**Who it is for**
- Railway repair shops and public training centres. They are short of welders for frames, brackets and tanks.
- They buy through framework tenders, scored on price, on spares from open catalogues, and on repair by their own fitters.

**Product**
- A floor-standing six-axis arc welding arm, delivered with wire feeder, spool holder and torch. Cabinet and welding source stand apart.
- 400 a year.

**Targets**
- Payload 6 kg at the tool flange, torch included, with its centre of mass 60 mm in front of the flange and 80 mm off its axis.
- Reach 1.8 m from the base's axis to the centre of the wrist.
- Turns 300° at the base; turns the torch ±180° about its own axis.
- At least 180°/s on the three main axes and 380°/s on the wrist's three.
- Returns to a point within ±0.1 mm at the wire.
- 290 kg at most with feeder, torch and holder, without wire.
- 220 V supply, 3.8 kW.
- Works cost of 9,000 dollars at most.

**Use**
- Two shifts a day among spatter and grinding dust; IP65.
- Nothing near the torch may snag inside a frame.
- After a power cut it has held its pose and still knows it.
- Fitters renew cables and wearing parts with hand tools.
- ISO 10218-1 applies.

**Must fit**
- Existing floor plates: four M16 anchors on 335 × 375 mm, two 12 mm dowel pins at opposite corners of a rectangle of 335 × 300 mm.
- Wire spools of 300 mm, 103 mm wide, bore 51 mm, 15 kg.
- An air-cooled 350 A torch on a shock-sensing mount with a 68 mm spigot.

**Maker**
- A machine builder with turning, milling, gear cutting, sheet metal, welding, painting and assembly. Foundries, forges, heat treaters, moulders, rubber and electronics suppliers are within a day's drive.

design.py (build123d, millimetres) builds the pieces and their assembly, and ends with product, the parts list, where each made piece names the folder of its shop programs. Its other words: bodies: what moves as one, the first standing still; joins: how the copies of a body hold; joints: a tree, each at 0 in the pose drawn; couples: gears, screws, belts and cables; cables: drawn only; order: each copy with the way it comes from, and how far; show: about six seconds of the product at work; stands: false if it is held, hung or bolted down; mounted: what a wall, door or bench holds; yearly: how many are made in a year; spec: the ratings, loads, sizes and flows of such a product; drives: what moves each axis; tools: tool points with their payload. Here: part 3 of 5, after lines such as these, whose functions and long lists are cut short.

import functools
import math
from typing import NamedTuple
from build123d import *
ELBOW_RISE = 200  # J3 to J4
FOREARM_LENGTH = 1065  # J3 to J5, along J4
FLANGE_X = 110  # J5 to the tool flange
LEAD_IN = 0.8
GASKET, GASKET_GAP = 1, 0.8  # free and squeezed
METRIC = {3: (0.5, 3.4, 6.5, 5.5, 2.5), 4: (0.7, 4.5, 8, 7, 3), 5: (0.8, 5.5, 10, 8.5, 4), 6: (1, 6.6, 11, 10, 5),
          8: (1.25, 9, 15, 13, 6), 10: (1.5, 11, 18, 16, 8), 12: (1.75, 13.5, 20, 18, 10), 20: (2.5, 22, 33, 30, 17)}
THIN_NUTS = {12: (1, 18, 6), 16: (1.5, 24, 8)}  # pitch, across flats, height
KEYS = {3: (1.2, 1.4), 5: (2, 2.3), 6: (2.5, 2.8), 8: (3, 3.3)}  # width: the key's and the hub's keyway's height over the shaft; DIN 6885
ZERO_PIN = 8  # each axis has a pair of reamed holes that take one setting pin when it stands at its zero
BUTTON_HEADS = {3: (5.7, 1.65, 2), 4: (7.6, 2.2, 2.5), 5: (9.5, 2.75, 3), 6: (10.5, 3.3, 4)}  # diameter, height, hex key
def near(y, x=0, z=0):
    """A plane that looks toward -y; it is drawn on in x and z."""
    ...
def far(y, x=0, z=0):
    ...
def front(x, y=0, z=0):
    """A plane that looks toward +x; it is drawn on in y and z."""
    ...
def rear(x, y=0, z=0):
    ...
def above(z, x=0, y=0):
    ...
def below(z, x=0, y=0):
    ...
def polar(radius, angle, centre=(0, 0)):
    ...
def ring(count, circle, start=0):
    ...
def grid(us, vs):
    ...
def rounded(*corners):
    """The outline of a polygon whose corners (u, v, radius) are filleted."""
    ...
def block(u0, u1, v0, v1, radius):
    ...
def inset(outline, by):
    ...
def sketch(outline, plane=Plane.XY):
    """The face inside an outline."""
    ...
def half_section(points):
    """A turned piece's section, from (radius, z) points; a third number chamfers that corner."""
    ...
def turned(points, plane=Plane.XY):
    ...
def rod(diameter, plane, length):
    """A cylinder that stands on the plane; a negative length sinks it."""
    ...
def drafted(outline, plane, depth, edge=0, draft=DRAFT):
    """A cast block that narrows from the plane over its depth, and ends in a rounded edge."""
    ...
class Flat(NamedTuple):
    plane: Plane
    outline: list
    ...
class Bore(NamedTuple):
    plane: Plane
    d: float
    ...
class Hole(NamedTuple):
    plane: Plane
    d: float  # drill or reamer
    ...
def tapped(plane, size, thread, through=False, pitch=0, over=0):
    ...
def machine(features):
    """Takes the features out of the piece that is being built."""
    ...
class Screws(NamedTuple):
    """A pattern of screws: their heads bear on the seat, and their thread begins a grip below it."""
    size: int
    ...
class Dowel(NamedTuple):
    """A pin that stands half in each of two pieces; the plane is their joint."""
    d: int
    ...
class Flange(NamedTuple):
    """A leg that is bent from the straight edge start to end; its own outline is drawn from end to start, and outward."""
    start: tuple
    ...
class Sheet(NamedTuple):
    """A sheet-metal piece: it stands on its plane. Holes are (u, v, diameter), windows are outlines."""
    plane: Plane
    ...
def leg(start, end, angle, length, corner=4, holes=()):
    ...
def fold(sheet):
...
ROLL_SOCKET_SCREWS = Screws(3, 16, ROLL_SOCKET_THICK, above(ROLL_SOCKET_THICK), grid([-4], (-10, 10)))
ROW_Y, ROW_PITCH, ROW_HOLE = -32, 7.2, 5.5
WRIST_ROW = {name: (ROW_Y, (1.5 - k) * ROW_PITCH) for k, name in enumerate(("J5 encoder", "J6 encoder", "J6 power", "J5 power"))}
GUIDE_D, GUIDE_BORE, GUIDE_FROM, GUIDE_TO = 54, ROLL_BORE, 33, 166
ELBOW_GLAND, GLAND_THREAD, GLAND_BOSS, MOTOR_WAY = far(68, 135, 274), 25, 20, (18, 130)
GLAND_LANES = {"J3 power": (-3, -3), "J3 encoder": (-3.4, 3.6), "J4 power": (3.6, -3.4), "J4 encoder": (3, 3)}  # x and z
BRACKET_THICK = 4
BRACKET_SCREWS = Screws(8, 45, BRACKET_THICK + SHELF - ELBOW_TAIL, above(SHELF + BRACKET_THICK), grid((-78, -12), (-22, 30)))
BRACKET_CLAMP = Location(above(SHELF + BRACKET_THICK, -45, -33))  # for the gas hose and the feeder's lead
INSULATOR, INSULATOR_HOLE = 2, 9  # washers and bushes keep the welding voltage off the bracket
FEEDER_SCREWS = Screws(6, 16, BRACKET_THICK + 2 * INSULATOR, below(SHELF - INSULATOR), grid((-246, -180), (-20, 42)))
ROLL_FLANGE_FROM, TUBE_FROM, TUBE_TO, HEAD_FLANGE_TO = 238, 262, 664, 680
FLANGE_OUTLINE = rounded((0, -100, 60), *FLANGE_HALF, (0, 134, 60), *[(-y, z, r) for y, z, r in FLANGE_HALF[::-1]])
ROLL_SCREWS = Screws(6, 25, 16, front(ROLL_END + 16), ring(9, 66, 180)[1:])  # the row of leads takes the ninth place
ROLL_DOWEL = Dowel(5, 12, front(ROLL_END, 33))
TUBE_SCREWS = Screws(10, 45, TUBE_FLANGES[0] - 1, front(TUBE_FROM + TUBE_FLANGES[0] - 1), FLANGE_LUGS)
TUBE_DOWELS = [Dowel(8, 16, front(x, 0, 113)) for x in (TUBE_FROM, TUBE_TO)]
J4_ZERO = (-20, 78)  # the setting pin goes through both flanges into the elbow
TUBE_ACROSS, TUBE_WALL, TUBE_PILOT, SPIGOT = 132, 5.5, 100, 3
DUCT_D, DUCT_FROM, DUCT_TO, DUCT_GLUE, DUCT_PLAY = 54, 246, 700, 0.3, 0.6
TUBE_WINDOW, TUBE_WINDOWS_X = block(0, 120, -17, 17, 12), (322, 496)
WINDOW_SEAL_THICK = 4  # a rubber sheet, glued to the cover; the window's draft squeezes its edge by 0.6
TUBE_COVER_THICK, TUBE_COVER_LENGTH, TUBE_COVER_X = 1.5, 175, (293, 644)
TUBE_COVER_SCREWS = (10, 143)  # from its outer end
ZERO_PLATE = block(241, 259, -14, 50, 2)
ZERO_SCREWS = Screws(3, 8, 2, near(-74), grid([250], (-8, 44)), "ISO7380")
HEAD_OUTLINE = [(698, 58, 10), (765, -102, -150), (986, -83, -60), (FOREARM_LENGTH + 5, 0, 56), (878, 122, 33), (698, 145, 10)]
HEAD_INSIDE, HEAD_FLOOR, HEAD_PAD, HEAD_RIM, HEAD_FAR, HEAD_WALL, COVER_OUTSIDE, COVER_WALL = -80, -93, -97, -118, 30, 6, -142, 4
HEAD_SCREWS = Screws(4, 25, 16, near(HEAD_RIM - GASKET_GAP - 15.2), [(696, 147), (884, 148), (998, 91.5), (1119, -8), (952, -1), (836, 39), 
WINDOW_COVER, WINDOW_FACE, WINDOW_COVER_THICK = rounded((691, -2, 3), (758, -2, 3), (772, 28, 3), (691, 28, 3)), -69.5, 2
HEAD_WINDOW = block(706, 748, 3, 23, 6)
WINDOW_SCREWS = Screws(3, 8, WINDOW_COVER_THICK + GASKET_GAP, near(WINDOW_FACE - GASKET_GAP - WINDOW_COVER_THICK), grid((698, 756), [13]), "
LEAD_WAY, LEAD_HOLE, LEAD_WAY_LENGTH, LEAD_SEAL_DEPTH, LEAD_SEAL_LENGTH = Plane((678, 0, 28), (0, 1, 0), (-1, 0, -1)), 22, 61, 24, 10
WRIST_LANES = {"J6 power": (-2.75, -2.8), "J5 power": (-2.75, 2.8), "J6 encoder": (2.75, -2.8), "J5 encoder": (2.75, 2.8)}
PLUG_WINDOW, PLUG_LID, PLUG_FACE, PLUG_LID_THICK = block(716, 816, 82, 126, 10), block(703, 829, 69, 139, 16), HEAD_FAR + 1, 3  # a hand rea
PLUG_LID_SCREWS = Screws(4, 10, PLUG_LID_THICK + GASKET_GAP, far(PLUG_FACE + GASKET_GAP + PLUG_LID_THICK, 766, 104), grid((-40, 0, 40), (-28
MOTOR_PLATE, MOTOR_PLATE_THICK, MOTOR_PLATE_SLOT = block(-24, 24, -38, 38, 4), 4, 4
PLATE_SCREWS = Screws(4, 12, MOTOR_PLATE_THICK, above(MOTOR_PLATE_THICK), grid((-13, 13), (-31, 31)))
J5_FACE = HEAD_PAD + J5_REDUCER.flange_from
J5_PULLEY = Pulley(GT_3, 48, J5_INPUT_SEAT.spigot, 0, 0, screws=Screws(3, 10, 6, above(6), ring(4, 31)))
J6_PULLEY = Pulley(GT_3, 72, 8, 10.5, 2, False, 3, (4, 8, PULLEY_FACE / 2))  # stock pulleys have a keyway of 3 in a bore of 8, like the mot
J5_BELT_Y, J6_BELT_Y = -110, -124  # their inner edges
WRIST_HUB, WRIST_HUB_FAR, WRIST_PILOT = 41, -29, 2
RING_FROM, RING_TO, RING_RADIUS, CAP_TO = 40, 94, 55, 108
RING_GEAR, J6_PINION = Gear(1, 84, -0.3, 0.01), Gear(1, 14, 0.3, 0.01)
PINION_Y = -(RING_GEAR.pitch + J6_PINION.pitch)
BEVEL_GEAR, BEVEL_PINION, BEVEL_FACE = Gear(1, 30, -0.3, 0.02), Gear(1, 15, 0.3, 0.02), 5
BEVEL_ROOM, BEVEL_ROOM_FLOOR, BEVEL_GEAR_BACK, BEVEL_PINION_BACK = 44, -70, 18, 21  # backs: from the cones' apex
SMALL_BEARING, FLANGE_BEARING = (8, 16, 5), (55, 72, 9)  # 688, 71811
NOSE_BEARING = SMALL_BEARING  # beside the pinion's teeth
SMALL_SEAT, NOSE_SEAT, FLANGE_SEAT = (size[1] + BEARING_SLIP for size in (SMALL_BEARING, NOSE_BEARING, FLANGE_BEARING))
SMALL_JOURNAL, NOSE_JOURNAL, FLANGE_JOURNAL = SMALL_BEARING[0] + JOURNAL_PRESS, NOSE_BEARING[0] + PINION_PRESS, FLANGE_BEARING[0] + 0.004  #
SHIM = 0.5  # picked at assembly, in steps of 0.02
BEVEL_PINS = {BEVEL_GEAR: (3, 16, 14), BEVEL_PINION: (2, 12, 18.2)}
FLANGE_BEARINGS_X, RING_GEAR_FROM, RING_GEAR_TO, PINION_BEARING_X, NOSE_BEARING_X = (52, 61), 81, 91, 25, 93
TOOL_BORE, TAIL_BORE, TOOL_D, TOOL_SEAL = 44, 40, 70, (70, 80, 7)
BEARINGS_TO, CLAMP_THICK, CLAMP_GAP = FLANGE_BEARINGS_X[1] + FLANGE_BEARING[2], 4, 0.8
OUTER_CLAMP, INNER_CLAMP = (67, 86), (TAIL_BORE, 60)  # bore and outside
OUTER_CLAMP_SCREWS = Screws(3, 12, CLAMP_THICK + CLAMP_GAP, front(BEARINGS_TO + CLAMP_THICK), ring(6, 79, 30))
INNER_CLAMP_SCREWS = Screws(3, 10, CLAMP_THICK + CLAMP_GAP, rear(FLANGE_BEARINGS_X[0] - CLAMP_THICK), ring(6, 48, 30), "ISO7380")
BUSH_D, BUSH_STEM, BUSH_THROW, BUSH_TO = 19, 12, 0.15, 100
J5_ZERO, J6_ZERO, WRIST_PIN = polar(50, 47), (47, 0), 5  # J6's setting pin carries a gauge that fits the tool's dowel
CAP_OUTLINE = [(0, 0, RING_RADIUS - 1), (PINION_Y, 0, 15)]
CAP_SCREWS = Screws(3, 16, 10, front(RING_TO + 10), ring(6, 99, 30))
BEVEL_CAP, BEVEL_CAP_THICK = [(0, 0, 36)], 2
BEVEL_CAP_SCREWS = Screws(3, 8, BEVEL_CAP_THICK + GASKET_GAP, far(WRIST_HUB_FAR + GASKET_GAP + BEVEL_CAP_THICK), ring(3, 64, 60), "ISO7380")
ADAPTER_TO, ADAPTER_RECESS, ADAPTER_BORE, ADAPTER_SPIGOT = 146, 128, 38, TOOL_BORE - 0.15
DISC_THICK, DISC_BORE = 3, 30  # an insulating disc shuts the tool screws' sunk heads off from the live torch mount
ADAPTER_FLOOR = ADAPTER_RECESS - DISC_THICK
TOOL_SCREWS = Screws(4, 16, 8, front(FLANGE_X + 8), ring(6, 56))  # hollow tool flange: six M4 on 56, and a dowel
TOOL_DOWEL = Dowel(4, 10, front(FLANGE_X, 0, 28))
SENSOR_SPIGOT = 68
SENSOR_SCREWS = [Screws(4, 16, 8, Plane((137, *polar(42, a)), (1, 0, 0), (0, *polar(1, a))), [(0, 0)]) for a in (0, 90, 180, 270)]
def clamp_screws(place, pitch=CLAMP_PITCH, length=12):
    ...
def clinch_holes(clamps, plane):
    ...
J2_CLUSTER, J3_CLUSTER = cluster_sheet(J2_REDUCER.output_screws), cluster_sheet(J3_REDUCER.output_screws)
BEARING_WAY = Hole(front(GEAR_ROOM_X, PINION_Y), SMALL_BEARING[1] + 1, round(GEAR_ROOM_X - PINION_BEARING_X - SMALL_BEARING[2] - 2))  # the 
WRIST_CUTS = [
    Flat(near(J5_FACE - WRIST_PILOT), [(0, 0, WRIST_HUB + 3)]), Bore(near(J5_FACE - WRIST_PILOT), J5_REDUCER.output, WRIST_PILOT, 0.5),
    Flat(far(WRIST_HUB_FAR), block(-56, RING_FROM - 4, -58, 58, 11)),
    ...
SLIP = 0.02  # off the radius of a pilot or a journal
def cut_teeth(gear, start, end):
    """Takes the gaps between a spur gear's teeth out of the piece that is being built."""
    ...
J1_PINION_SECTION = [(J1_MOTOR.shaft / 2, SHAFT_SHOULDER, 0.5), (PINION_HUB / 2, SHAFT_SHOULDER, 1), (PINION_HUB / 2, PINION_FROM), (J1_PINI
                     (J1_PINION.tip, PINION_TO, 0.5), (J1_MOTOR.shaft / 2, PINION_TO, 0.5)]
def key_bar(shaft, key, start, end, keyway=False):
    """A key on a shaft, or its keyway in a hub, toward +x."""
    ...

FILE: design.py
def make_j1_pinion():
    with BuildPart() as pinion:
        revolve(half_section(J1_PINION_SECTION), Axis.Z)
        cut_teeth(J1_PINION, PINION_FROM, PINION_TO)
        add(key_bar(J1_MOTOR.shaft, J1_MOTOR.key, 0, PINION_TO + 1, True), mode=Mode.SUBTRACT)
    return pinion.part


END_WASHER_SECTION = [(METRIC[8][1] / 2, 0), (END_WASHER[0] / 2, 0, 0.4), (END_WASHER[0] / 2, END_WASHER[1], 0.4), (METRIC[8][1] / 2, END_WASHER[1])]
J1_END_SCREW = Screws(8, 20, END_WASHER[1] + PINION_TO - J1_MOTOR.shaft_length, above(PINION_TO + END_WASHER[1]), [(0, 0)])


def make_end_washer():
    with BuildPart() as washer:
        revolve(half_section(END_WASHER_SECTION), Axis.Z)
    return washer.part


ALONG_X = Location(front(0))  # lays a turned piece's z along its link's x
J4_OUTPUT = Location(rear(J4_FACE))


def roll_shaft_section():
    flange, journal, track, spigot, bearing_to = J4_REDUCER.output / 2, ROLL_JOURNAL / 2, ROLL_SEAL[0] / 2, ROLL_SPIGOT / 2 - SLIP, ROLL_BEARING_X + ROLL_BEARING[2]
    return [(GUIDE_D / 2, J4_FACE - SPIGOT, LEAD_IN), (spigot, J4_FACE - SPIGOT, 0.5), (spigot, J4_FACE), (flange, J4_FACE, 0.5), (flange, NECK_FROM, 1), (ROLL_NECK / 2, NECK_FROM),
            (ROLL_NECK / 2, NECK_TO), (ROLL_COLLAR / 2, NECK_TO, NECK_EDGE), (ROLL_COLLAR / 2, ROLL_BEARING_X, 0.5), (journal, ROLL_BEARING_X), (journal, bearing_to, 0.5), (track, bearing_to),
            (track, ROLL_END, 1), (ROLL_BORE / 2, ROLL_END, 1), (ROLL_BORE / 2, GUIDE_TO), (GUIDE_D / 2, GUIDE_TO)]


def row_holes(x, depth, place=Location()):
    return [Hole(Plane(place * Location(front(x, *at))), ROW_HOLE, depth, through=True, chamfer=0.4) for at in WRIST_ROW.values()]


# The output screws' heads are sunk, so that the flat cable meets only smooth faces
ROLL_SOCKET_SEAT = ALONG_X.inverse() * Location(ROLL_SOCKET)
NECK_SEAT = Flat(Plane(ROLL_SOCKET_SEAT), block(NECK_FROM - LOOP_X, NECK_TO - LOOP_X, -28, 28, 9))
ROLL_SHAFT_HOLES = [*J4_REDUCER.output_screws.on(ALONG_X.inverse() * J4_OUTPUT).clear(7), *ROLL_SCREWS.on(ALONG_X.inverse()).threads(), ROLL_DOWEL.on(ALONG_X.inverse()).hole(-1),
                    *row_holes(ROLL_END, ROLL_END - NECK_TO + 1, ALONG_X.inverse()), *ROLL_SOCKET_SCREWS.on(ROLL_SOCKET_SEAT).threads(9)]


def make_roll_shaft():
    with BuildPart() as shaft:
        revolve(half_section(roll_shaft_section()), Axis.Z)
        machine([NECK_SEAT, *ROLL_SHAFT_HOLES])
    return shaft.part


GUIDE_PRESS = 0.045  # on the radius
GUIDE_SECTION = [(GUIDE_BORE / 2, GUIDE_FROM, 0.6), (GUIDE_D / 2 - 0.2, GUIDE_FROM, 0.4), (GUIDE_D / 2 - 0.2, J4_FACE - 6), (GUIDE_D / 2 + GUIDE_PRESS, J4_FACE - 5),
                 (GUIDE_D / 2 + GUIDE_PRESS, GUIDE_TO, 0.5), (GUIDE_BORE / 2, GUIDE_TO, 0.5)]


def make_guide_tube():
    """Keeps the torch cable off the reducer's fast input."""
    with BuildPart() as tube:
        revolve(half_section(GUIDE_SECTION), Axis.Z)
    return tube.part


PILOT_FLOOR = front(TUBE_FROM - SPIGOT - 1)
ROLL_FLANGE_CUTS = [Bore(rear(ROLL_FLANGE_FROM), ROLL_SEAL[0] + 2 * SLIP, ROLL_END - ROLL_FLANGE_FROM, LEAD_IN), Bore(front(TUBE_FROM), TUBE_PILOT, SPIGOT + 1, LEAD_IN),
                    Bore(PILOT_FLOOR, DUCT_D + DUCT_GLUE, PILOT_FLOOR.origin.X - DUCT_FROM, 0.5), Bore(front(TUBE_FROM), ROLL_BORE, TUBE_FROM - ROLL_END + 1),
                    *row_holes(PILOT_FLOOR.origin.X, ROLL_SCREWS.grip + 1), *ROLL_SCREWS.clear(), *TUBE_SCREWS.threads(TUBE_FROM - ROLL_FLANGE_FROM + 1),
                    ROLL_DOWEL.hole(1), TUBE_DOWELS[0].hole(-1), *ZERO_SCREWS.threads(), Hole(front(TUBE_FROM, *J4_ZERO), ZERO_PIN, TUBE_FROM - ROLL_FLANGE_FROM + 1, reamed=True, through=True)]


def make_roll_flange():
    with BuildPart() as flange:
        extrude(sketch(FLANGE_OUTLINE, front(ROLL_FLANGE_FROM)), TUBE_FROM - ROLL_FLANGE_FROM)
        machine(ROLL_FLANGE_CUTS)
    return flange.part


def make_cable_duct():
    with BuildPart() as duct:
        with BuildSketch(above(DUCT_FROM)):
            Circle(DUCT_D / 2)
            Circle(ROLL_BORE / 2, mode=Mode.SUBTRACT)
        extrude(amount=DUCT_TO - DUCT_FROM)
    return duct.part


# The cross shaft runs along J5, through its hollow reducer; z is counted from the bevel gears' apex.
CROSS_PLACE = Location(near(PINION_Y))
CROSS_TIP, CROSS_END, BEVEL_PINION_BORE = 10.5, PINION_Y - J6_BELT_Y + PULLEY_FACE, 6
CROSS_KEY, CROSS_JOURNAL, SMALL_SHANK = (CROSS_END - 10.5, CROSS_END - 2.5), PINION_Y - J5_FACE + J5_REDUCER.input_to, SMALL_BEARING[0] - SLIP  # the outer journal ends there
# ground lengths: diameter, from, to
CROSS_ROUNDS = [(BEVEL_PINION_BORE - SLIP / 2, CROSS_TIP, BEVEL_PINION_BACK), (SMALL_JOURNAL, BEVEL_PINION_BACK, BEVEL_PINION_BACK + SMALL_BEARING[2]),
                (SMALL_SHANK, BEVEL_PINION_BACK + SMALL_BEARING[2], CROSS_JOURNAL - SMALL_BEARING[2]), (SMALL_JOURNAL, CROSS_JOURNAL - SMALL_BEARING[2], CROSS_JOURNAL), (SMALL_SHANK, CROSS_JOURNAL, CROSS_END)]


def steps(rounds, first=0, last=0):
    """A shaft's outside along those lengths, with a chamfer at its first or last corner."""
    start, *corners, end = [(d / 2, z) for d, *span in rounds for z in span]
    return [(*start, first) if first else start, *corners, (*end, last) if last else end]


def pin_hole(gear, across):
    d, _, z = BEVEL_PINS[gear]
    return Hole(front(across / 2, 0, z), d, across + 1, reamed=True, through=True)


CROSS_SECTION = [(0, CROSS_TIP), *steps(CROSS_ROUNDS, 0.3, 0.5), (0, CROSS_END)]
CROSS_HOLE = pin_hole(BEVEL_PINION, BEVEL_PINION_BORE)
KEYSEAT = front(SMALL_BEARING[0] / 2 + KEYS[J6_PULLEY.key][0] - J6_PULLEY.key)
KEY_OUTLINE = [(0, z + way * J6_PULLEY.key / 2, J6_PULLEY.key / 2) for z, way in zip(CROSS_KEY, (1, -1))]


def make_cross_shaft():
    with BuildPart() as shaft:
        revolve(half_section(CROSS_SECTION), Axis.Z)
        extrude(sketch(KEY_OUTLINE, KEYSEAT), J6_PULLEY.key, dir=KEYSEAT.z_dir, mode=Mode.SUBTRACT)
        machine([CROSS_HOLE])
    return shaft.part


PINION_PLACE = Location(Plane((0, PINION_Y, 0), (0, 1, 0), (1, 0, 0)))
PINION_TAIL, PINION_SHOULDER, PINION_HOLE = 7, 10.2, pin_hole(BEVEL_GEAR, SMALL_BEARING[0])
PINION_ROUNDS = [(SMALL_SHANK, PINION_TAIL, PINION_BEARING_X), (NOSE_JOURNAL, PINION_BEARING_X, PINION_BEARING_X + SMALL_BEARING[2])]
PINION_SECTION = [(0, PINION_TAIL), *steps(PINION_ROUNDS, 0.4), (PINION_SHOULDER / 2, PINION_BEARING_X + SMALL_BEARING[2]),
                  (PINION_SHOULDER / 2, RING_GEAR_FROM - 1), (J6_PINION.tip, RING_GEAR_FROM - 1, 0.3), (J6_PINION.tip, RING_GEAR_TO + 1, 0.3),
                  (PINION_SHOULDER / 2, RING_GEAR_TO + 1), (PINION_SHOULDER / 2, NOSE_BEARING_X),
                  (NOSE_JOURNAL / 2, NOSE_BEARING_X), (NOSE_JOURNAL / 2, NOSE_BEARING_X + NOSE_BEARING[2], 0.4), (0, NOSE_BEARING_X + NOSE_BEARING[2])]


def make_pinion_shaft():
    with BuildPart() as shaft:
        revolve(half_section(PINION_SECTION), Axis.Z)
        cut_teeth(J6_PINION, RING_GEAR_FROM - 1, RING_GEAR_TO + 1)
        machine([PINION_HOLE])
    return shaft.part


TOOL_TAIL, TOOL_STEP = FLANGE_BEARINGS_X[0] + CLAMP_GAP, 76
TOOL_SECTION = [(TAIL_BORE / 2, TOOL_TAIL, 0.3), (FLANGE_JOURNAL / 2, TOOL_TAIL, 0.5), (FLANGE_JOURNAL / 2, BEARINGS_TO), (INNER_CLAMP[1] / 2, BEARINGS_TO), (INNER_CLAMP[1] / 2, RING_GEAR_FROM),
                (RING_GEAR.tip, RING_GEAR_FROM, 0.3), (RING_GEAR.tip, RING_GEAR_TO, 0.3), (TOOL_D / 2, RING_GEAR_TO), (TOOL_D / 2, FLANGE_X, 1), (TOOL_BORE / 2, FLANGE_X, LEAD_IN),
                (TOOL_BORE / 2, TOOL_STEP + 4), (TAIL_BORE / 2, TOOL_STEP)]
TOOL_HOLES = [*TOOL_SCREWS.on(ALONG_X.inverse()).threads(), TOOL_DOWEL.on(ALONG_X.inverse()).hole(-1), *INNER_CLAMP_SCREWS.on(ALONG_X.inverse()).threads()]


def make_tool_flange():
    with BuildPart() as flange:
        revolve(half_section(TOOL_SECTION), Axis.Z)
        cut_teeth(RING_GEAR, RING_GEAR_FROM, RING_GEAR_TO)
        machine(TOOL_HOLES)
    return flange.part


def ring_section(bore, outside, start, thickness, edge=0.3):
    return [(bore / 2, start, edge), (outside / 2, start, 0.3), (outside / 2, start + thickness, 0.3), (bore / 2, start + thickness, 0.3)]


OUTER_CLAMP_SECTION, INNER_CLAMP_SECTION = ring_section(*OUTER_CLAMP, BEARINGS_TO, CLAMP_THICK), ring_section(*INNER_CLAMP, FLANGE_BEARINGS_X[0] - CLAMP_THICK, CLAMP_THICK, 1)
OUTER_CLAMP_HOLES, INNER_CLAMP_HOLES = (screws.on(ALONG_X.inverse()).clear() for screws in (OUTER_CLAMP_SCREWS, INNER_CLAMP_SCREWS))
# A flat lets the pinion shaft pass with its bearing pressed on
OUTER_CLAMP_FLAT = Flat(rear(PINION_Y + BEARING_WAY.d / 2, 0, BEARINGS_TO), block(-20, 20, -CLAMP_THICK - 0.5, 0.5, 0))


def make_outer_clamp_ring():
    with BuildPart() as clamp:
        revolve(half_section(OUTER_CLAMP_SECTION), Axis.Z)
        machine([OUTER_CLAMP_FLAT, *OUTER_CLAMP_HOLES])
    return clamp.part


def make_inner_clamp_ring():
    with BuildPart() as clamp:
        revolve(half_section(INNER_CLAMP_SECTION), Axis.Z)
        machine(INNER_CLAMP_HOLES)
    return clamp.part


# A pin spanner turns the bush from outside, which moves the pinion into its mesh; a set screw locks it
BUSH_PLACE = Location(Plane((0, PINION_Y, -BUSH_THROW), (0, 0, 1), (1, 0, 0)))
BUSH_SECTION = [(0, NOSE_BEARING_X), (BUSH_D / 2 - SLIP / 4, NOSE_BEARING_X, 0.3), (BUSH_D / 2 - SLIP / 4, BUSH_TO, 0.3), (BUSH_STEM / 2 - 0.05, BUSH_TO), (BUSH_STEM / 2 - 0.05, CAP_TO, 0.3), (0, CAP_TO)]
BUSH_CUTS = [Bore(below(NOSE_BEARING_X, BUSH_THROW), NOSE_SEAT, NOSE_BEARING[2] + SHIM, 0.3), *[Hole(above(CAP_TO, *at), 2.5, 3) for at in ring(2, 7)]]
BUSH_LOCK = near(PINION_Y - CAP_OUTLINE[1][2], (BUSH_TO + CAP_TO) / 2, -BUSH_THROW)


def make_eccentric_bush():
    with BuildPart() as bush:
        revolve(half_section(BUSH_SECTION), Axis.Z)
        machine(BUSH_CUTS)
    return bush.part


# A round dowel beside the pinion places the cap, and a diamond pin across the bore clocks it
CAP_DOWELS = [Dowel(3, 10, above(RING_TO, 99 / 2)).on(ALONG_X * Rot(0, 0, angle)) for angle in (240, 60)]
CAP_SEAL_X = CAP_TO - TOOL_SEAL[2]
CAP_CUTS = [Bore(front(CAP_TO), TOOL_SEAL[1], TOOL_SEAL[2], 0.5), Bore(front(CAP_TO), TOOL_D + 2, CAP_TO - RING_TO + 1),
            Bore(rear(RING_TO, PINION_Y, -BUSH_THROW), BUSH_D, BUSH_TO - RING_TO, 0.3), Hole(rear(BUSH_TO, PINION_Y, -BUSH_THROW), BUSH_STEM, CAP_TO - BUSH_TO + 1, through=True),
            tapped(BUSH_LOCK, 3, 10, True), Hole(front(CAP_TO, *J6_ZERO), WRIST_PIN, 8, reamed=True), *CAP_SCREWS.clear(5), *[dowel.hole(1) for dowel in CAP_DOWELS]]
WRIST_CUTS += [dowel.hole(-1) for dowel in CAP_DOWELS]


def make_wrist_cap():
    with BuildPart() as cap:
        extrude(sketch(CAP_OUTLINE, front(RING_TO)), CAP_TO - RING_TO)
        machine(CAP_CUTS)
    return cap.part


ADAPTER_SECTION = [(ADAPTER_BORE / 2, FLANGE_X - SPIGOT, 0.5), (ADAPTER_SPIGOT / 2, FLANGE_X - SPIGOT, 0.5), (ADAPTER_SPIGOT / 2, FLANGE_X), (53, FLANGE_X, 1), (53, FLANGE_X + 8),
                   (47, ADAPTER_RECESS + 2), (47, ADAPTER_TO, 1), (SENSOR_SPIGOT / 2, ADAPTER_TO, LEAD_IN), (SENSOR_SPIGOT / 2, ADAPTER_FLOOR), (ADAPTER_BORE / 2, ADAPTER_FLOOR, 0.5)]
ADAPTER_HOLES = [*TOOL_SCREWS.on(ALONG_X.inverse()).clear(ADAPTER_FLOOR - FLANGE_X - TOOL_SCREWS.grip + 1), TOOL_DOWEL.on(ALONG_X.inverse()).hole(1), *[hole for screws in SENSOR_SCREWS for hole in screws.on(ALONG_X.inverse()).clear(6)]]


def make_torch_adapter():
    """Insulates the torch from the arm."""
    with BuildPart() as adapter:
        revolve(half_section(ADAPTER_SECTION), Axis.Z)
        machine(ADAPTER_HOLES)
    return adapter.part


DISC_SECTION = ring_section(DISC_BORE, SENSOR_SPIGOT - 0.2, ADAPTER_FLOOR, DISC_THICK)


def make_insulating_disc():
    with BuildPart() as disc:
        revolve(half_section(DISC_SECTION), Axis.Z)
    return disc.part


# ---------------------------------------------------------------- Sheet metal and gaskets
def sheet_piece(sheet):
    with BuildPart() as piece:
        fold(sheet)
    return piece.part


def window(plane, place, width, height, radius=3):
    u, v, _ = plane.to_local_coords(place.origin)
    return block(u - width / 2, u + width / 2, v - height / 2, v + height / 2, radius)


def gasket(plane, outline, room, screws):
    """It is drawn at its free thickness, across the gap that it is squeezed into."""
    return Sheet(plane.offset((GASKET_GAP - GASKET) / 2), GASKET, outline, holes_for(screws, plane), [room])


SOCKET_FIXINGS = [connector.screws().on(Location(connector.place)) for connector in (SIGNAL_SOCKET, POWER_SOCKET)]
STANDOFF_SCREWS = Screws(3, 6, HATCH_THICK, HATCH_SCREWS.seat, BOARD_SCREWS.spots, "ISO7380")
PANEL_ALL_SCREWS = PANEL_SCREWS._replace(spots=PANEL_SCREWS.spots + PANEL_TOP_SCREWS.spots)
PANEL_WINDOWS = [*[window(PANEL, connector.place, SOCKET_WIDTH, connector.window) for connector in (SIGNAL_SOCKET, POWER_SOCKET)],
                 [(WELD_SOCKET.origin.Y + u, WELD_SOCKET.origin.Z + v, r) for u, v, r in inset(SHELL_HOLE, -0.2)]]
PANEL_SHEET = Sheet(PANEL, PANEL_THICK, PANEL_OUTLINE, holes_for(PANEL_ALL_SCREWS, PANEL), PANEL_WINDOWS,
                    taps=[*[hole for screws in SOCKET_FIXINGS for hole in screws.threads(PANEL_THICK + 1)],
                          tapped(GAS_INLET, 12, PANEL_THICK + 1, True, 1), tapped(FEEDER_SOCKET, 16, PANEL_THICK + 1, True, 1.5)])
PANEL_GASKET = gasket(PANEL.offset(PANEL_THICK), PANEL_OUTLINE, block(-95, 95, 27, 144, 6), PANEL_ALL_SCREWS)
HATCH_SHEET = Sheet(HATCH_PLANE, HATCH_THICK, HATCH_LID, holes_for(HATCH_SCREWS, HATCH_PLANE) + holes_for(STANDOFF_SCREWS, HATCH_PLANE))
HATCH_GASKET = gasket(above(HATCH_FACE), HATCH_LID, HATCH, HATCH_SCREWS)


def make_connector_plate():
    return sheet_piece(PANEL_SHEET)


def make_connector_gasket():
    return sheet_piece(PANEL_GASKET)


def make_hatch_lid():
    return sheet_piece(HATCH_SHEET)


def make_hatch_gasket():
    return sheet_piece(HATCH_GASKET)


def make_j2_cluster_plate():
    return sheet_piece(J2_CLUSTER)


def make_j3_cluster_plate():
    return sheet_piece(J3_CLUSTER)


def cover_leg(k, length, margin=3):
    """The turret cover's leg on the edge that starts at corner k; it folds toward the turret."""
    start, end = (Vector(*COVER_CORNERS[i % len(COVER_CORNERS)]) for i in (k, k + 1))
    way = (end - start).normalized() * margin
    return leg(tuple(start + way)[:2], tuple(end - way)[:2], -90, length)


def turret_cover_sheet():
    x, z, r = LIFT_BOSS
    notch = [(x + r + 1, z - r - 1, r - 1), (x - r - 1, z - r - 1, r - 1)]
    outline = rounded(*[(*c, 0) for c in COVER_CORNERS[:6]], *notch, *[(*c, 0) for c in COVER_CORNERS[6:]])
    legs = [cover_leg(1, 44), cover_leg(2, 76), cover_leg(4, 124), cover_leg(6, 76), cover_leg(7, 150)]
    return Sheet(COVER_PLANE, COVER_THICK, outline, holes_for(COVER_SCREWS, COVER_PLANE) + clinch_holes([TURRET_CLAMP], COVER_PLANE) + [COVER_HOLE], [], legs, 3)


def make_turret_cover():
    return sheet_piece(turret_cover_sheet())


TIE_PLANE = above(TUB_RIM)
TIE_SHEET = Sheet(TIE_PLANE, TIE_SCREWS.grip, block(-232, -184, -66, 66, 12), holes_for(TIE_SCREWS, TIE_PLANE), [block(-225, -218, y - 12, y + 12, 3) for y in (-36, 0, 36)])
SPOOL_PLANE = Plane(SPOOL)
SPOOL_HUB_SHEET = Sheet(SPOOL_PLANE, SPOOL_HUB_THICK, block(-SPOOL_HUB / 2, SPOOL_HUB / 2, -SPOOL_HUB / 2, SPOOL_HUB / 2, 3), holes_for(SPOOL_SCREWS.on(SPOOL), SPOOL_PLANE) + [(0, 0, 14)])
POST_PLANE = near(SPOOL_FACE + SPOOL_POST_THICK)
SPOOL_POST_SHEET = Sheet(POST_PLANE, SPOOL_POST_THICK, [(*SPOOL_AT, 52), (-130, 376, -50), (-38, 296, 18), (18, 296, 18), (6, 380, 30)],
                         holes_for(SPOOL_SCREWS.on(SPOOL), POST_PLANE) + holes_for(SPOOL_POST_SCREWS, POST_PLANE), taps=clamp_screws(POST_CLAMP).threads(SPOOL_POST_THICK + 1))
CONDUIT_PLANE, CONDUIT_TAB, CONDUIT_EYE = SPOOL_PLANE.offset(-SPOOL_POST_THICK - CONDUIT_ARM_THICK), 52, 30
CONDUIT_SHEET = Sheet(CONDUIT_PLANE, CONDUIT_ARM_THICK, rounded((-50, -CONDUIT_ARM_WIDTH / 2, 6), (CONDUIT_ARM_LENGTH, -CONDUIT_ARM_WIDTH / 2, 0), (CONDUIT_ARM_LENGTH, CONDUIT_ARM_WIDTH / 2, 0), (-50, CONDUIT_ARM_WIDTH / 2, 6)),
                      holes_for(SPOOL_SCREWS.on(SPOOL), CONDUIT_PLANE), [], [leg((CONDUIT_ARM_LENGTH, -CONDUIT_ARM_WIDTH / 2), (CONDUIT_ARM_LENGTH, CONDUIT_ARM_WIDTH / 2), -90, CONDUIT_TAB)], 5)
CONDUIT_INLET = Plane(Location(CONDUIT_PLANE) * Location(front(CONDUIT_ARM_LENGTH + 5 + CONDUIT_ARM_THICK, 0, -5 - CONDUIT_EYE)))
CONDUIT_SHEET = CONDUIT_SHEET._replace(taps=[tapped(CONDUIT_INLET, 12, CONDUIT_ARM_THICK + 1, True, 1)])


def make_tie_plate():
    return sheet_piece(TIE_SHEET)


def make_spool_hub_plate():
    return sheet_piece(SPOOL_HUB_SHEET)


def make_spool_post():
    return sheet_piece(SPOOL_POST_SHEET)


def make_conduit_arm():
    return sheet_piece(CONDUIT_SHEET)


GUARD_PLANE = near(ARM_OUTSIDE)

GUARD_SHEET = Sheet(GUARD_PLANE, GUARD_THICK, GUARD_OUTLINE, holes_for(GUARD_SCREWS, GUARD_PLANE) + clinch_holes(GUARD_CLAMPS, GUARD_PLANE))
JUNCTION_PLANE = near(JUNCTION_FACE - GASKET_GAP)
JUNCTION_SHEET = Sheet(JUNCTION_PLANE, JUNCTION_THICK, inset(JUNCTION_OUTLINE, 5), holes_for(JUNCTION_SCREWS, JUNCTION_PLANE) + clinch_holes(JUNCTION_CLAMPS, JUNCTION_PLANE),
                       taps=earth_screw(PLATE_EARTH_SEAT).threads(JUNCTION_THICK + 1))
JUNCTION_GASKET = gasket(near(JUNCTION_FACE), inset(JUNCTION_OUTLINE, 5), inset(JUNCTION_ROOM, 5), JUNCTION_SCREWS)
LID_PLANE = front(LID_SCREWS.seat.origin.X)
LID_SHEET = Sheet(LID_PLANE, LID_THICK, BELT_CASE, holes_for(LID_SCREWS, LID_PLANE) + [(0, ELBOW_RISE, GUIDE_D + 1)])
LID_GASKET = gasket(LID_PLANE.offset(LID_THICK), BELT_CASE, inset(BELT_CASE, ELBOW_WALL + 2), LID_SCREWS)


def make_harness_guard():
    return sheet_piece(GUARD_SHEET)


def make_junction_plate():
    return sheet_piece(JUNCTION_SHEET)


def make_junction_gasket():
    return sheet_piece(JUNCTION_GASKET)


def make_belt_lid():
    return sheet_piece(LID_SHEET)


def make_lid_gasket():
    return sheet_piece(LID_GASKET)


BRACKET_PLANE, BRACKET_EDGE = above(SHELF), (-272, 4, -58)  # its leg passes 5 from the lower arm, and 3 from the elbow's tail
BRACKET_SHEET = Sheet(BRACKET_PLANE, BRACKET_THICK, rounded((BRACKET_EDGE[0], BRACKET_EDGE[2], 0), (BRACKET_EDGE[1], BRACKET_EDGE[2], 0), (BRACKET_EDGE[1], 44, 8), (BRACKET_EDGE[0], 44, 8)),
                      holes_for(BRACKET_SCREWS, BRACKET_PLANE, 8.4) + holes_for(FEEDER_SCREWS, BRACKET_PLANE, INSULATOR_HOLE), [],
                      [Flange((BRACKET_EDGE[0], BRACKET_EDGE[2]), (BRACKET_EDGE[1], BRACKET_EDGE[2]), -90, rounded((0, 0, 0), (276, 0, 0), (276, 8, 3), (238, 40, 6), (96, 34, 10), (0, 16, 4)), [(216, 22, 9), (140, 22, 9)])], 5,
                      clamp_screws(BRACKET_CLAMP).threads(BRACKET_THICK + 1))


def make_feeder_bracket():
    return sheet_piece(BRACKET_SHEET)


def tube_cover_sheet():
    """It wraps three faces of the tube; x runs from its outer end."""
    radius = 4
    half = TUBE_ACROSS / 2 * math.tan(math.pi / 8) - radius * math.tan(math.pi / 8)
    outline = rounded((0, -half, 0), (TUBE_COVER_LENGTH, -half, 0), (TUBE_COVER_LENGTH, half, 0), (0, half, 0))
    low = leg((0, -half), (TUBE_COVER_LENGTH, -half), -45, half + 9, 3, [(TUBE_COVER_LENGTH - x, half, METRIC[4][1]) for x in TUBE_COVER_SCREWS])
    high = leg((TUBE_COVER_LENGTH, half), (0, half), -45, half + 9, 3, [(x, half, METRIC[4][1]) for x in TUBE_COVER_SCREWS])
    return Sheet(Plane.XY, TUBE_COVER_THICK, outline, [], [], [low, high], radius)


def make_tube_cover():
    return sheet_piece(tube_cover_sheet())


ZERO_PLANE = near(ZERO_SCREWS.seat.origin.Y + ZERO_SCREWS.grip)
ZERO_SHEET = Sheet(ZERO_PLANE, ZERO_SCREWS.grip, ZERO_PLATE, holes_for(ZERO_SCREWS, ZERO_PLANE))
WRIST_MOTOR_SCREWS = WRIST_MOTOR.screws(10, 2)
MOTOR_PLATE_SHEET = Sheet(Plane.XY, MOTOR_PLATE_THICK, MOTOR_PLATE, [(0, 0, WRIST_MOTOR.pilot + 0.2)],
                          [[(u + side * MOTOR_PLATE_SLOT / 2, v, METRIC[4][1] / 2) for side in (-1, 1)] for u, v in PLATE_SCREWS.spots], taps=WRIST_MOTOR_SCREWS.threads(MOTOR_PLATE_THICK + 1))
BEVEL_CAP_PLANE = far(WRIST_HUB_FAR + GASKET_GAP)
BEVEL_CAP_SHEET = Sheet(BEVEL_CAP_PLANE, BEVEL_CAP_THICK, BEVEL_CAP, holes_for(BEVEL_CAP_SCREWS, BEVEL_CAP_PLANE))
BEVEL_GASKET = gasket(far(WRIST_HUB_FAR), BEVEL_CAP, [(0, 0, BEVEL_ROOM / 2)], BEVEL_CAP_SCREWS)
NUT_PLATE_TAIL = Vector(-J4_MOTOR_AT[0], J4_MOTOR_AT[1] - ELBOW_RISE).normalized() * 22  # it lies along the belt's way, which keeps the plate from turning
NUT_PLATE_SHEET = Sheet(rear(BELT_ROOM_FLOOR, *J4_MOTOR_AT), NUT_PLATE_THICK, [(u, v, J4_MOTOR.circle / 2 + 5) for u, v in ((0, 0), (NUT_PLATE_TAIL.X, NUT_PLATE_TAIL.Y))],
                        [(0, 0, J4_MOTOR.pilot + BELT_TAKE_UP)], taps=J4_MOTOR_SCREWS.threads(NUT_PLATE_THICK + 1))
PLUG_LID_PLANE = near(PLUG_LID_SCREWS.seat.origin.Y)
PLUG_LID_SHEET = Sheet(PLUG_LID_PLANE, PLUG_LID_THICK, PLUG_LID, holes_for(PLUG_LID_SCREWS, PLUG_LID_PLANE))
PLUG_GASKET = gasket(PLUG_LID_PLANE.offset(PLUG_LID_THICK), PLUG_LID, PLUG_WINDOW, PLUG_LID_SCREWS)
WINDOW_PLANE = near(WINDOW_FACE - GASKET_GAP)
WINDOW_SHEET = Sheet(WINDOW_PLANE, WINDOW_COVER_THICK, WINDOW_COVER, holes_for(WINDOW_SCREWS, WINDOW_PLANE))
WINDOW_GASKET = gasket(near(WINDOW_FACE), WINDOW_COVER, HEAD_WINDOW, WINDOW_SCREWS)
WINDOW_SEAL_SHEET = Sheet(Plane.XY, WINDOW_SEAL_THICK, TUBE_WINDOW)


def make_zero_plate():
    return sheet_piece(ZERO_SHEET)


def make_motor_plate():
    return sheet_piece(MOTOR_PLATE_SHEET)


def make_plug_lid():
    return sheet_piece(PLUG_LID_SHEET)


def make_plug_gasket():
    return sheet_piece(PLUG_GASKET)


def make_window_cover():
    return sheet_piece(WINDOW_SHEET)


def make_window_gasket():
    return sheet_piece(WINDOW_GASKET)


def make_window_seal():
    return sheet_piece(WINDOW_SEAL_SHEET)


def make_bevel_cap():
    return sheet_piece(BEVEL_CAP_SHEET)


def make_bevel_gasket():
    return sheet_piece(BEVEL_GASKET)


def make_nut_plate():
    """It slides with the J4 motor, so that the belt is tensioned from outside."""
    return sheet_piece(NUT_PLATE_SHEET)


HEAD_GASKET = gasket(near(HEAD_RIM), HEAD_OUTLINE, [(u, v, max(r - 12, 3) if r > 0 else r - 12) for u, v, r in [(708, 67, 15), *HEAD_OUTLINE[1:3], (FOREARM_LENGTH + 2, 0, 55), (876, 120, 33), (708, 136, 15)]], HEAD_SCREWS)


def make_head_gasket():
    return sheet_piece(HEAD_GASKET)


BOARD_HOLE = 3.2
CELLS_AT, CELL_PEGS, PEG_HOLE = (-9.5, 9.5), [(6, 23.25), (-6, -23.25)], 2.65  # two holders for AA cells


def make_battery_board():
    with BuildPart() as board:
        with BuildSketch():
            Rectangle(*BOARD_SIZE)
            with Locations(*BOARD_SCREWS.spots):
                Circle(BOARD_HOLE / 2, mode=Mode.SUBTRACT)
            with Locations(*grid(CELLS_AT, [0])), Locations(*CELL_PEGS):
                Circle(PEG_HOLE / 2, mode=Mode.SUBTRACT)
        extrude(amount=BOARD_THICK)
    return board.part


# ---------------------------------------------------------------- Bought parts, to their outside sizes
def socket(key, top, depth):
    return Solid.extrude(Face(Wire.make_polygon([(*p, top) for p in ring(6, key / math.cos(math.pi / 6))])), (0, 0, -depth))


@functools.cache
def screw(size, length, standard="ISO4762"):
    r, tip = size / 2, min(0.12 * size, 0.6)
    if standard == "ISO7380":
        head, height, key = BUTTON_HEADS[size]
        top = [(head / 2, 0.15 * height), (head * 0.43, 0.5 * height), (head * 0.25, height)]
    else:
        head, height, key = METRIC[size][3], size, METRIC[size][4]
        top = [(head / 2, height, size / 10)]
    with BuildPart() as part:
        revolve(half_section([(0, -length), (r, -length, tip), (r, 0), (head / 2, 0), *top, (0, height)]), Axis.Z)
        add(socket(key, height, 0.55 * height), mode=Mode.SUBTRACT)
    return part.part


@functools.cache
def set_screw(size, length):
    with BuildPart() as part:
        revolve(half_section([(0, -length), (size / 2, -length, 0.12 * size), (size / 2, 0), (0, 0)]), Axis.Z)
        add(socket(size / 2, 0, size / 2), mode=Mode.SUBTRACT)
    return part.part


@functools.cache
def thin_nut(size):
    _, across, height = THIN_NUTS[size]
    with BuildPart() as nut:
        add(socket(across, height, height))
        add(rod(size, Plane.XY, height), mode=Mode.SUBTRACT)
    return nut.part


@functools.cache
def clinch_nut():
    return turned([(2.5, -0.9), (CLINCH_HOLE / 2, -0.9), (CLINCH_HOLE / 2, 0), (4.35, 0), (4.35, 2), (2.5, 2)])


@functools.cache
def dowel_pin(d, length):
    return turned([(0, 0), (d / 2, 0, d / 10), (d / 2, length, d / 10), (0, length)])


@functools.cache
def diamond_pin(d, length):
    """Its round shank stands on z = 0; its head bears on two lands that look along y, and is free along x."""
    (land, press), r, shank, slope = DIAMOND_PINS[d], (d - DIAMOND_PLAY) / 2, length / 2 - DIAMOND_SUNK, math.tan(math.radians(DIAMOND_FLANK))
    tip = math.sqrt(r ** 2 - land ** 2 / 4) + land / 2 / slope
    with BuildPart() as pin:
        with BuildSketch(above(shank)):
            Polygon((tip * slope, 0), (0, tip), (-tip * slope, 0), (0, -tip), align=None)
        extrude(amount=length - shank)
        revolve(half_section([(0, shank), (r, shank), (r, length, d / 10), (0, length)]), Axis.Z, mode=Mode.INTERSECT)
        revolve(half_section([(0, 0), ((d + press) / 2, 0, d / 10), ((d + press) / 2, shank), (0, shank)]), Axis.Z)
    return pin.part


def spring_pin(d, length, z):
    """Its coils lie across a shaft at z; it is 0.2 over its hole when free, and is drawn 0.08 over"""
    return turned([(d / 4, 0), (d / 2 + 0.04, 0, d / 10), (d / 2 + 0.04, length, d / 10), (d / 4, length)], front(-length / 2, 0, z))


@functools.cache
def tube_of(bore, outside, length):
    return turned([(bore / 2, 0), (outside / 2, 0), (outside / 2, length), (bore / 2, length)])


@functools.cache
def bearing_ring(size, outer):
    bore, outside, width = size
    gap = RUNNING_GAP * outer
    land, balls = (bore / 2 + (outside - bore) * share + gap for share in (0.16, 0.11))
    race = [(land, 0), (land, 0.4 * width + gap), (balls, 0.4 * width + gap), (balls, 0.6 * width - gap), (land, 0.6 * width - gap), (land, width)]
    return turned([*race, (outside / 2, width, 0.3), (outside / 2, 0, 0.3)] if outer else [*race, (bore / 2, width), (bore / 2, 0)])


@functools.cache
def lip_seal(shaft, bore, width):
    r, outside = shaft / 2, bore / 2
    return turned([(outside, 0, 0.4), (outside, width), (r + 1, width), (r - 0.2, width * 0.3), (r + 1.2, width * 0.15), (r + 2, width - 1.5), (outside - 1.5, width - 1.5), (outside - 1.5, 0)])


@functools.cache
def o_ring(bore):
    return Solid.make_torus((bore + O_RING) / 2, O_RING / 2)


GEARED_MOTORS = J1_MOTOR, J2_MOTOR, J3_MOTOR


def rotor_section(motor, gap=0):
    """Encoder disc, brake hub, magnet core and shaft, from the rear end to the pilot's face."""
    r, size, length = motor.shaft / 2 + 2, motor.square, motor.length
    steps = [(0.2 * size, 0.93, 0.91), (0.26 * size, 0.76, 0.72), (0.24 * size, 0.58, 0.16)]
    discs = [p for radius, a, b in steps for p in ((r + gap, -a * length - gap), (radius + gap, -a * length - gap), (radius + gap, -b * length + gap), (r + gap, -b * length + gap))]
    return [(0, discs[0][1]), *discs[1:], (r + gap, motor.pilot_height + 1)]


@functools.cache
def motor_case(motor):
    half, length, head = motor.square / 2, motor.length, METRIC[motor.screw][3] / 2 + 1
    with BuildPart() as case:
        extrude(sketch(block(-half, half, -half, half, half * 0.2)), -motor.flange)
        extrude(sketch(block(-half, half, -half, half, half * 0.3), above(-motor.flange)), motor.flange - 0.82 * length)
        add(drafted(block(1 - half, half - 1, 1 - half, half - 1, half * 0.6), above(-0.82 * length), -0.18 * length, half * 0.1))
        extrude([sketch([(*polar(radius, a), head) for radius in (motor.circle / 2, motor.square)], above(-motor.flange)) for a in (45, 135, 225, 315)], length, dir=(0, 0, -1), mode=Mode.SUBTRACT)
        if motor in GEARED_MOTORS:
            ribs = [(half - 2.5, v - 2, 5, 4) for v in range(-36, 37, 12) if abs(v) < half * 0.6]
            add([Solid.make_box(a, b, 0.62 * length, above(-0.8 * length, u, v)).rotate(Axis.Z, angle) for u, v, a, b in ribs for angle in (90, 180, 270)], mode=Mode.SUBTRACT)
        add(rod(motor.pilot, Plane.XY, motor.pilot_height))
        add([rod(motor.square * d, motor.plug(k), -motor.square * 0.34) for k, d in enumerate((0.28, 0.2))])
        add(turned([*rotor_section(motor, RUNNING_GAP), (0, motor.pilot_height + 1)]), mode=Mode.SUBTRACT)
        machine(motor.screws(0).clear())
    return case.part


def end_screw(motor):
    """The screw that holds a gear on the motor's shaft, in the motor's frame."""
    return {J1_MOTOR: J1_END_SCREW, J2_MOTOR: Screws(8, 45, 27, above(motor.shaft_length + 27), [(0, 0)]), J3_MOTOR: Screws(6, 45, 30, above(motor.shaft_length + 30), [(0, 0)])}[motor]


@functools.cache
def motor_rotor(motor):
    r = motor.shaft / 2
    with BuildPart() as rotor:
        revolve(half_section([*rotor_section(motor), (r, motor.pilot_height + 1), (r, motor.shaft_length, 0.5), (0, motor.shaft_length)]), Axis.Z)
        if motor in GEARED_MOTORS:
            add(key_bar(motor.shaft, motor.key, 14, motor.shaft_length - 4))
            machine(end_screw(motor).threads())
        else:
            add(key_bar(motor.shaft, motor.key, motor.pilot_height + 2, motor.shaft_length - 2))
    return rotor.part


def reducer_holes(reducer):
    pins = [(J1_REDUCER, J1_DOWEL.on(J1_SEAT.inverse())), (J2_REDUCER, J2_DOWEL), (J3_REDUCER, J3_DOWEL)]
    return reducer.output_screws.threads() + [pin.hole(1) for owner, pin in pins if owner is reducer]


def race(reducer, gap):
    r, rib, length = reducer.output / 2 + gap, (reducer.body - reducer.output) / 5, reducer.length
    return [(r, 0.4 * length - gap), (r + rib, 0.4 * length - gap), (r + rib, 0.6 * length + gap), (r, 0.6 * length + gap), (r, 0.85 * length + gap)]


def collar(reducer, gap):
    r, start = reducer.input / 2 + gap, reducer.input_from
    return [(r, start - gap), (r, start + 3 - gap), (r + 2, start + 3 - gap), (r + 2, start + 7 + gap), (r, start + 7 + gap)]


def reducer_case(reducer):
    body, flange, start, bore = reducer.body / 2, reducer.flange / 2, min(8, reducer.length / 8), reducer.input / 2 + RUNNING_GAP
    back = [(body, reducer.flange_to), (body, reducer.length, 0.5)] if reducer.length > reducer.flange_to else []
    with BuildPart() as case:
        revolve(half_section([(reducer.output / 2 + RUNNING_GAP, start), (body, start, 0.5), (body, reducer.flange_from), (flange, reducer.flange_from), (flange, reducer.flange_to), *back,
                              (bore, reducer.length), (bore, 0.85 * reducer.length + RUNNING_GAP), *race(reducer, RUNNING_GAP)[::-1]]), Axis.Z)
        machine(reducer.case_screws.clear())
    return case.part


def reducer_output(reducer):
    mouth = [(reducer.hollow / 2, SPIGOT + 1), (ROLL_SPIGOT / 2, SPIGOT + 1), (ROLL_SPIGOT / 2, 0, 0.5)] if reducer is J4_REDUCER else [(reducer.hollow / 2, 0)]
    with BuildPart() as output:
        revolve(half_section([*mouth, (reducer.output / 2, 0, 0.5), *race(reducer, 0), (reducer.input / 2 + RUNNING_GAP, 0.85 * reducer.length), *collar(reducer, RUNNING_GAP)[::-1],
                              (reducer.hollow / 2, reducer.input_from - RUNNING_GAP)]), Axis.Z)
        machine(reducer_holes(reducer))
    return output.part


def input_seat(reducer):
    """A hollow reducer's input flange, and the threads in it for its wheel's screws."""
    seats = ((J1_REDUCER, J1_INPUT_SEAT, CENTRE_GEAR_SCREWS, 0), (J4_REDUCER, J4_INPUT_SEAT, J4_PULLEY.screws, J4_PULLEY.hub_length), (J5_REDUCER, J5_INPUT_SEAT, J5_PULLEY.screws, 0))
    return next(((seat, screws.on(Pos(0, 0, seat.z + hub)).threads(seat.thickness + 0.2)) for owner, seat, screws, hub in seats if owner is reducer), (None, []))


def reducer_input(reducer):
    r, top, hollow, (seat, threads) = reducer.input / 2, reducer.input_to, reducer.hollow / 2, input_seat(reducer)
    with BuildPart() as hub:
        if seat:
            back, spigot = seat.z - seat.thickness, seat.spigot / 2 - SLIP / 2
            mouth = [(SMALL_SEAT / 2, top, 0.3), (SMALL_SEAT / 2, top - SMALL_BEARING[2]), (hollow, top - SMALL_BEARING[2])] if reducer is J5_REDUCER else [(hollow, top)]
            revolve(half_section([(hollow, reducer.input_from), *collar(reducer, 0), (r, back), (seat.flange / 2, back), (seat.flange / 2, seat.z), (spigot, seat.z), (spigot, top, 0.5), *mouth]), Axis.Z)
            machine(threads)
        else:
            motor = J2_MOTOR if reducer is J2_REDUCER else J3_MOTOR
            screw_hole, floor = METRIC[end_screw(motor).size][1] / 2, reducer.input_from + end_screw(motor).grip
            revolve(half_section([(screw_hole, reducer.input_from), *collar(reducer, 0), (r, top, 1), (motor.shaft / 2, top, 0.5), (motor.shaft / 2, floor), (screw_hole, floor)]), Axis.Z)
            add(key_bar(motor.shaft, motor.key, floor, top, True), mode=Mode.SUBTRACT)
    return hub.part


def timing_pulley(pulley):
    form, r = pulley.belt, pulley.radius
    crest = math.degrees(math.asin((form.floor + form.entry + 0.1) / (r - form.entry)))
    groove = ((r - form.entry, -crest, form.entry), (r - form.depth + form.floor, 0, -form.floor), (r - form.entry, crest, form.entry))
    with BuildPart() as wheel:
        extrude(sketch([(*polar(far_out, 360 * k / pulley.teeth + angle), radius) for k in range(pulley.teeth) for far_out, angle, radius in groove]), PULLEY_FACE, dir=(0, 0, 1))
        if pulley.hub:
            add(rod(pulley.hub, Plane.XY, -pulley.hub_length))
        if pulley.rims:
            add([rod(2 * (r + PULLEY_RIM_HEIGHT), above(z), PULLEY_RIM) for z in (-PULLEY_RIM, PULLEY_FACE)])
        add(rod(pulley.bore, above(-pulley.hub_length), 50), mode=Mode.SUBTRACT)
        if pulley.key:
            add(key_bar(pulley.bore, pulley.key, -pulley.hub_length, PULLEY_FACE + PULLEY_RIM, True), mode=Mode.SUBTRACT)
        machine(pulley.holes())
    return wheel.part


def cross_key():
    with BuildPart() as key:
        extrude(sketch(KEY_OUTLINE, KEYSEAT), J6_PULLEY.key, dir=KEYSEAT.z_dir)
    return key.part


def belt(form, plane, wheels):
    """A timing belt's back, as it lies on its pulleys."""
    with BuildPart() as band:
        extrude(Face(sketch(inset(wheels, -form.back), plane).outer_wire(), [sketch(wheels, plane).outer_wire()]), BELT_WIDTH, dir=plane.z_dir)
    return band.part


@functools.cache
def bevel_gear(gear, mate, bore, hub, back):
    """A straight bevel gear; the cones' apex is the origin, and its back looks to +z."""
    cone, slant = math.atan2(gear.teeth, mate.teeth), math.hypot(gear.pitch, mate.pitch)
    virtual = Gear(gear.module, gear.teeth / math.cos(cone), gear.shift, gear.backlash)
    ray = lambda radius: cone + math.atan((radius - virtual.pitch) / slant)
    point = lambda radius, far_out: (far_out * math.tan(ray(radius) - cone) * math.cos(cone) + far_out * math.sin(cone), far_out * math.cos(cone) - far_out * math.tan(ray(radius) - cone) * math.sin(cone))
    toe, deep = slant - BEVEL_FACE, virtual.root - 0.8
    flank = virtual.flank() + [(virtual.tip + 0.1, virtual.half_tooth(virtual.tip + 0.1))]
    levels = point(virtual.tip, toe)[1] - 0.5, point(deep, slant)[1]
    with BuildPart() as wheel:
        loft([toothed(gear.teeth, [(z * math.tan(ray(r)), a / math.cos(cone)) for r, a in flank], above(z)) for z in levels], ruled=True)
        add(turned([(0, point(deep, toe)[1]), point(deep, toe), point(virtual.tip, toe), point(virtual.tip, slant), point(deep, slant), (0, levels[1])]), mode=Mode.INTERSECT)
        add(turned([(0, levels[1] - 0.5), (hub / 2, levels[1] - 0.5), (hub / 2, back - 0.5), (5.1, back - 0.5), (5.1, back), (0, back)]))
        add(rod(bore, Plane.XY, back + 1), mode=Mode.SUBTRACT)
        machine([pin_hole(gear, hub)])
    return wheel.part


@functools.cache
def stop_block():
    """A rubber buffer with an M8 stud."""
    half = STOP_BLOCK[0] / 2
    with BuildPart() as buffer:
        add(drafted(block(-half, half, -half, half, 7), Plane.XY, STOP_BLOCK[1], 4, 4))
        add(rod(8, Plane.XY, -11))
    return buffer.part


@functools.cache
def earth_lug():
    with BuildPart() as lug:
        extrude(sketch([(0, 0, 5), (-11, 0, 2.5)]), EARTH_LUG_THICK)
        add(rod(5, rear(-9, 0, 2.5), 9))
        add(rod(EARTH_WASHER[0], Plane.XY, EARTH_LUG_THICK), mode=Mode.SUBTRACT)
    return lug.part


SPINDLE_PLACE = SPOOL * Location(below(-SPOOL_POST_THICK - CONDUIT_ARM_THICK))
SPINDLE_HOLES, KNOB_HOLE = SPOOL_SCREWS.on(SPINDLE_PLACE.inverse() * SPOOL).threads(SPINDLE_FLANGE_THICK + 1), tapped(above(BRAKE_HUB_END), 10, 18)


def spindle_end(gap=0):
    r, end = SPINDLE_D / 2 + gap, SPINDLE_LENGTH + gap
    return [(r, end - 4 - 2 * gap), (r + 8, end - 4 - 2 * gap), (r + 8, end), (0, end)]


def spool_spindle():
    with BuildPart() as spindle:
        revolve(half_section([(0, 0), (SPINDLE_FLANGE / 2, 0, 1), (SPINDLE_FLANGE / 2, SPINDLE_FLANGE_THICK, 1), (SPINDLE_D / 2, SPINDLE_FLANGE_THICK), *spindle_end()]), Axis.Z)
        machine(SPINDLE_HOLES)
    return spindle.part


def spool_hub():
    back, (pin_at, pin, pin_length) = SPINDLE_FLANGE_THICK + 1, DRIVE_PIN
    with BuildPart() as hub:
        revolve(half_section([(SPINDLE_D / 2 + RUNNING_GAP, back), (BRAKE_HUB_FLANGE / 2, back), (BRAKE_HUB_FLANGE / 2, BRAKE_HUB_SEAT), (BRAKE_HUB / 2, BRAKE_HUB_SEAT),
                              (BRAKE_HUB / 2, BRAKE_HUB_END, 3), (0, BRAKE_HUB_END), *spindle_end(RUNNING_GAP)[::-1]]), Axis.Z)
        add(rod(pin, above(BRAKE_HUB_SEAT, pin_at), pin_length))
        machine([KNOB_HOLE])
    return hub.part


def spool_knob():
    return turned([(0, -15), (5, -15, 0.6), (5, 0), (35, 0), (35, 5, 1), (16, 7), (18, 22, 3), (0, 22)])


def lead_holes(lanes, start, end):
    """Takes a hole that grips each of those leads out of the piece that is being built."""
    add([rod(LEADS[name] - CABLE_GRIP, above(start, *at), end - start) for name, at in lanes.items()], mode=Mode.SUBTRACT)


def entry_frame(width, height, screws, lanes):
    with BuildPart() as frame:
        extrude(sketch(block(-width / 2, width / 2, -height / 2, height / 2, 5)), ENTRY_THICK)
        lead_holes(lanes, 0, ENTRY_THICK)
        machine(screws.clear())
    return frame.part


BASE_INSERTS = {name: (column * ENTRY_PITCH, -row * ENTRY_PITCH) for name, (column, row) in LANES.items()}
TURRET_INSERTS = {name: (column * ENTRY_PITCH, row * ENTRY_PITCH) for name, (column, row) in WINDOW_LANES.items()}


def sealing_insert(hole, length, lanes, collar=0):
    """A rubber plug that is slit to each of its holes; the slits lie shut."""
    outside = hole / 2 * INSERT_OVERSIZE
    top = [(outside, 0), (outside + collar, 0), (outside + collar, 2, 0.6), (0, 2)] if collar else [(outside, 0), (0, 0)]
    with BuildPart() as insert:
        revolve(half_section([(0, -length), (outside, -length, 1), *top]), Axis.Z)
        lead_holes(lanes, -length, 2)
    return insert.part


def harness_grommet():
    return sealing_insert(HARNESS_HOLE, 12, {name: (x, -y) for name, (x, y) in list(HARNESS_LANES.items())[:3]}, 3)


def lead_grommet():
    return sealing_insert(LEAD_HOLE, LEAD_SEAL_LENGTH, WRIST_LANES)


def cable_gland():
    with BuildPart() as gland:
        add(fitting(GLAND_THREAD, 9, 30, 6, 29, 28))
        lead_holes({name: (x, -z) for name, (x, z) in GLAND_LANES.items()}, -9, 28)
    return gland.part


def cover_grommet():
    bore, neck, rim = WELD_CABLE / 2, COVER_HOLE[2] / 2 + 0.2, COVER_HOLE[2] / 2 + 3
    return turned([(bore, -3, 1), (rim - 1, -3, 1.5), (rim - 1, 0), (neck, 0), (neck, COVER_THICK), (rim, COVER_THICK), (rim, COVER_THICK + 3, 1), (bore, COVER_THICK + 3, 1)])

def sleeve_liner():
    bore, outside, lip = LINER_BORE / 2, SLEEVE_BORE / 2 + 0.04, SLEEVE_D / 2 - 0.5
    with BuildPart() as liner:
        revolve(half_section([(bore, -LINER_LENGTH, 1), (outside, -LINER_LENGTH, 1), (outside, 0), (lip, 0), (lip, LINER_LIP), (bore, LINER_LIP)]), Axis.Z)
        fillet(liner.faces().sort_by(Axis.Z)[-1].inner_wires()[0].edges(), 6)
    return liner.part


@functools.cache
def socket_shell():
    with BuildPart() as shell:
        add(rod(SHELL_D, Plane.XY, SHELL_THICK))
        extrude(sketch(SHELL_HOLE), 0.1 - PANEL_THICK / 2)
        add(rod(16.2, above(-PANEL_THICK), 20), mode=Mode.SUBTRACT)
    return shell.part


COUPLING_LENGTH = 115
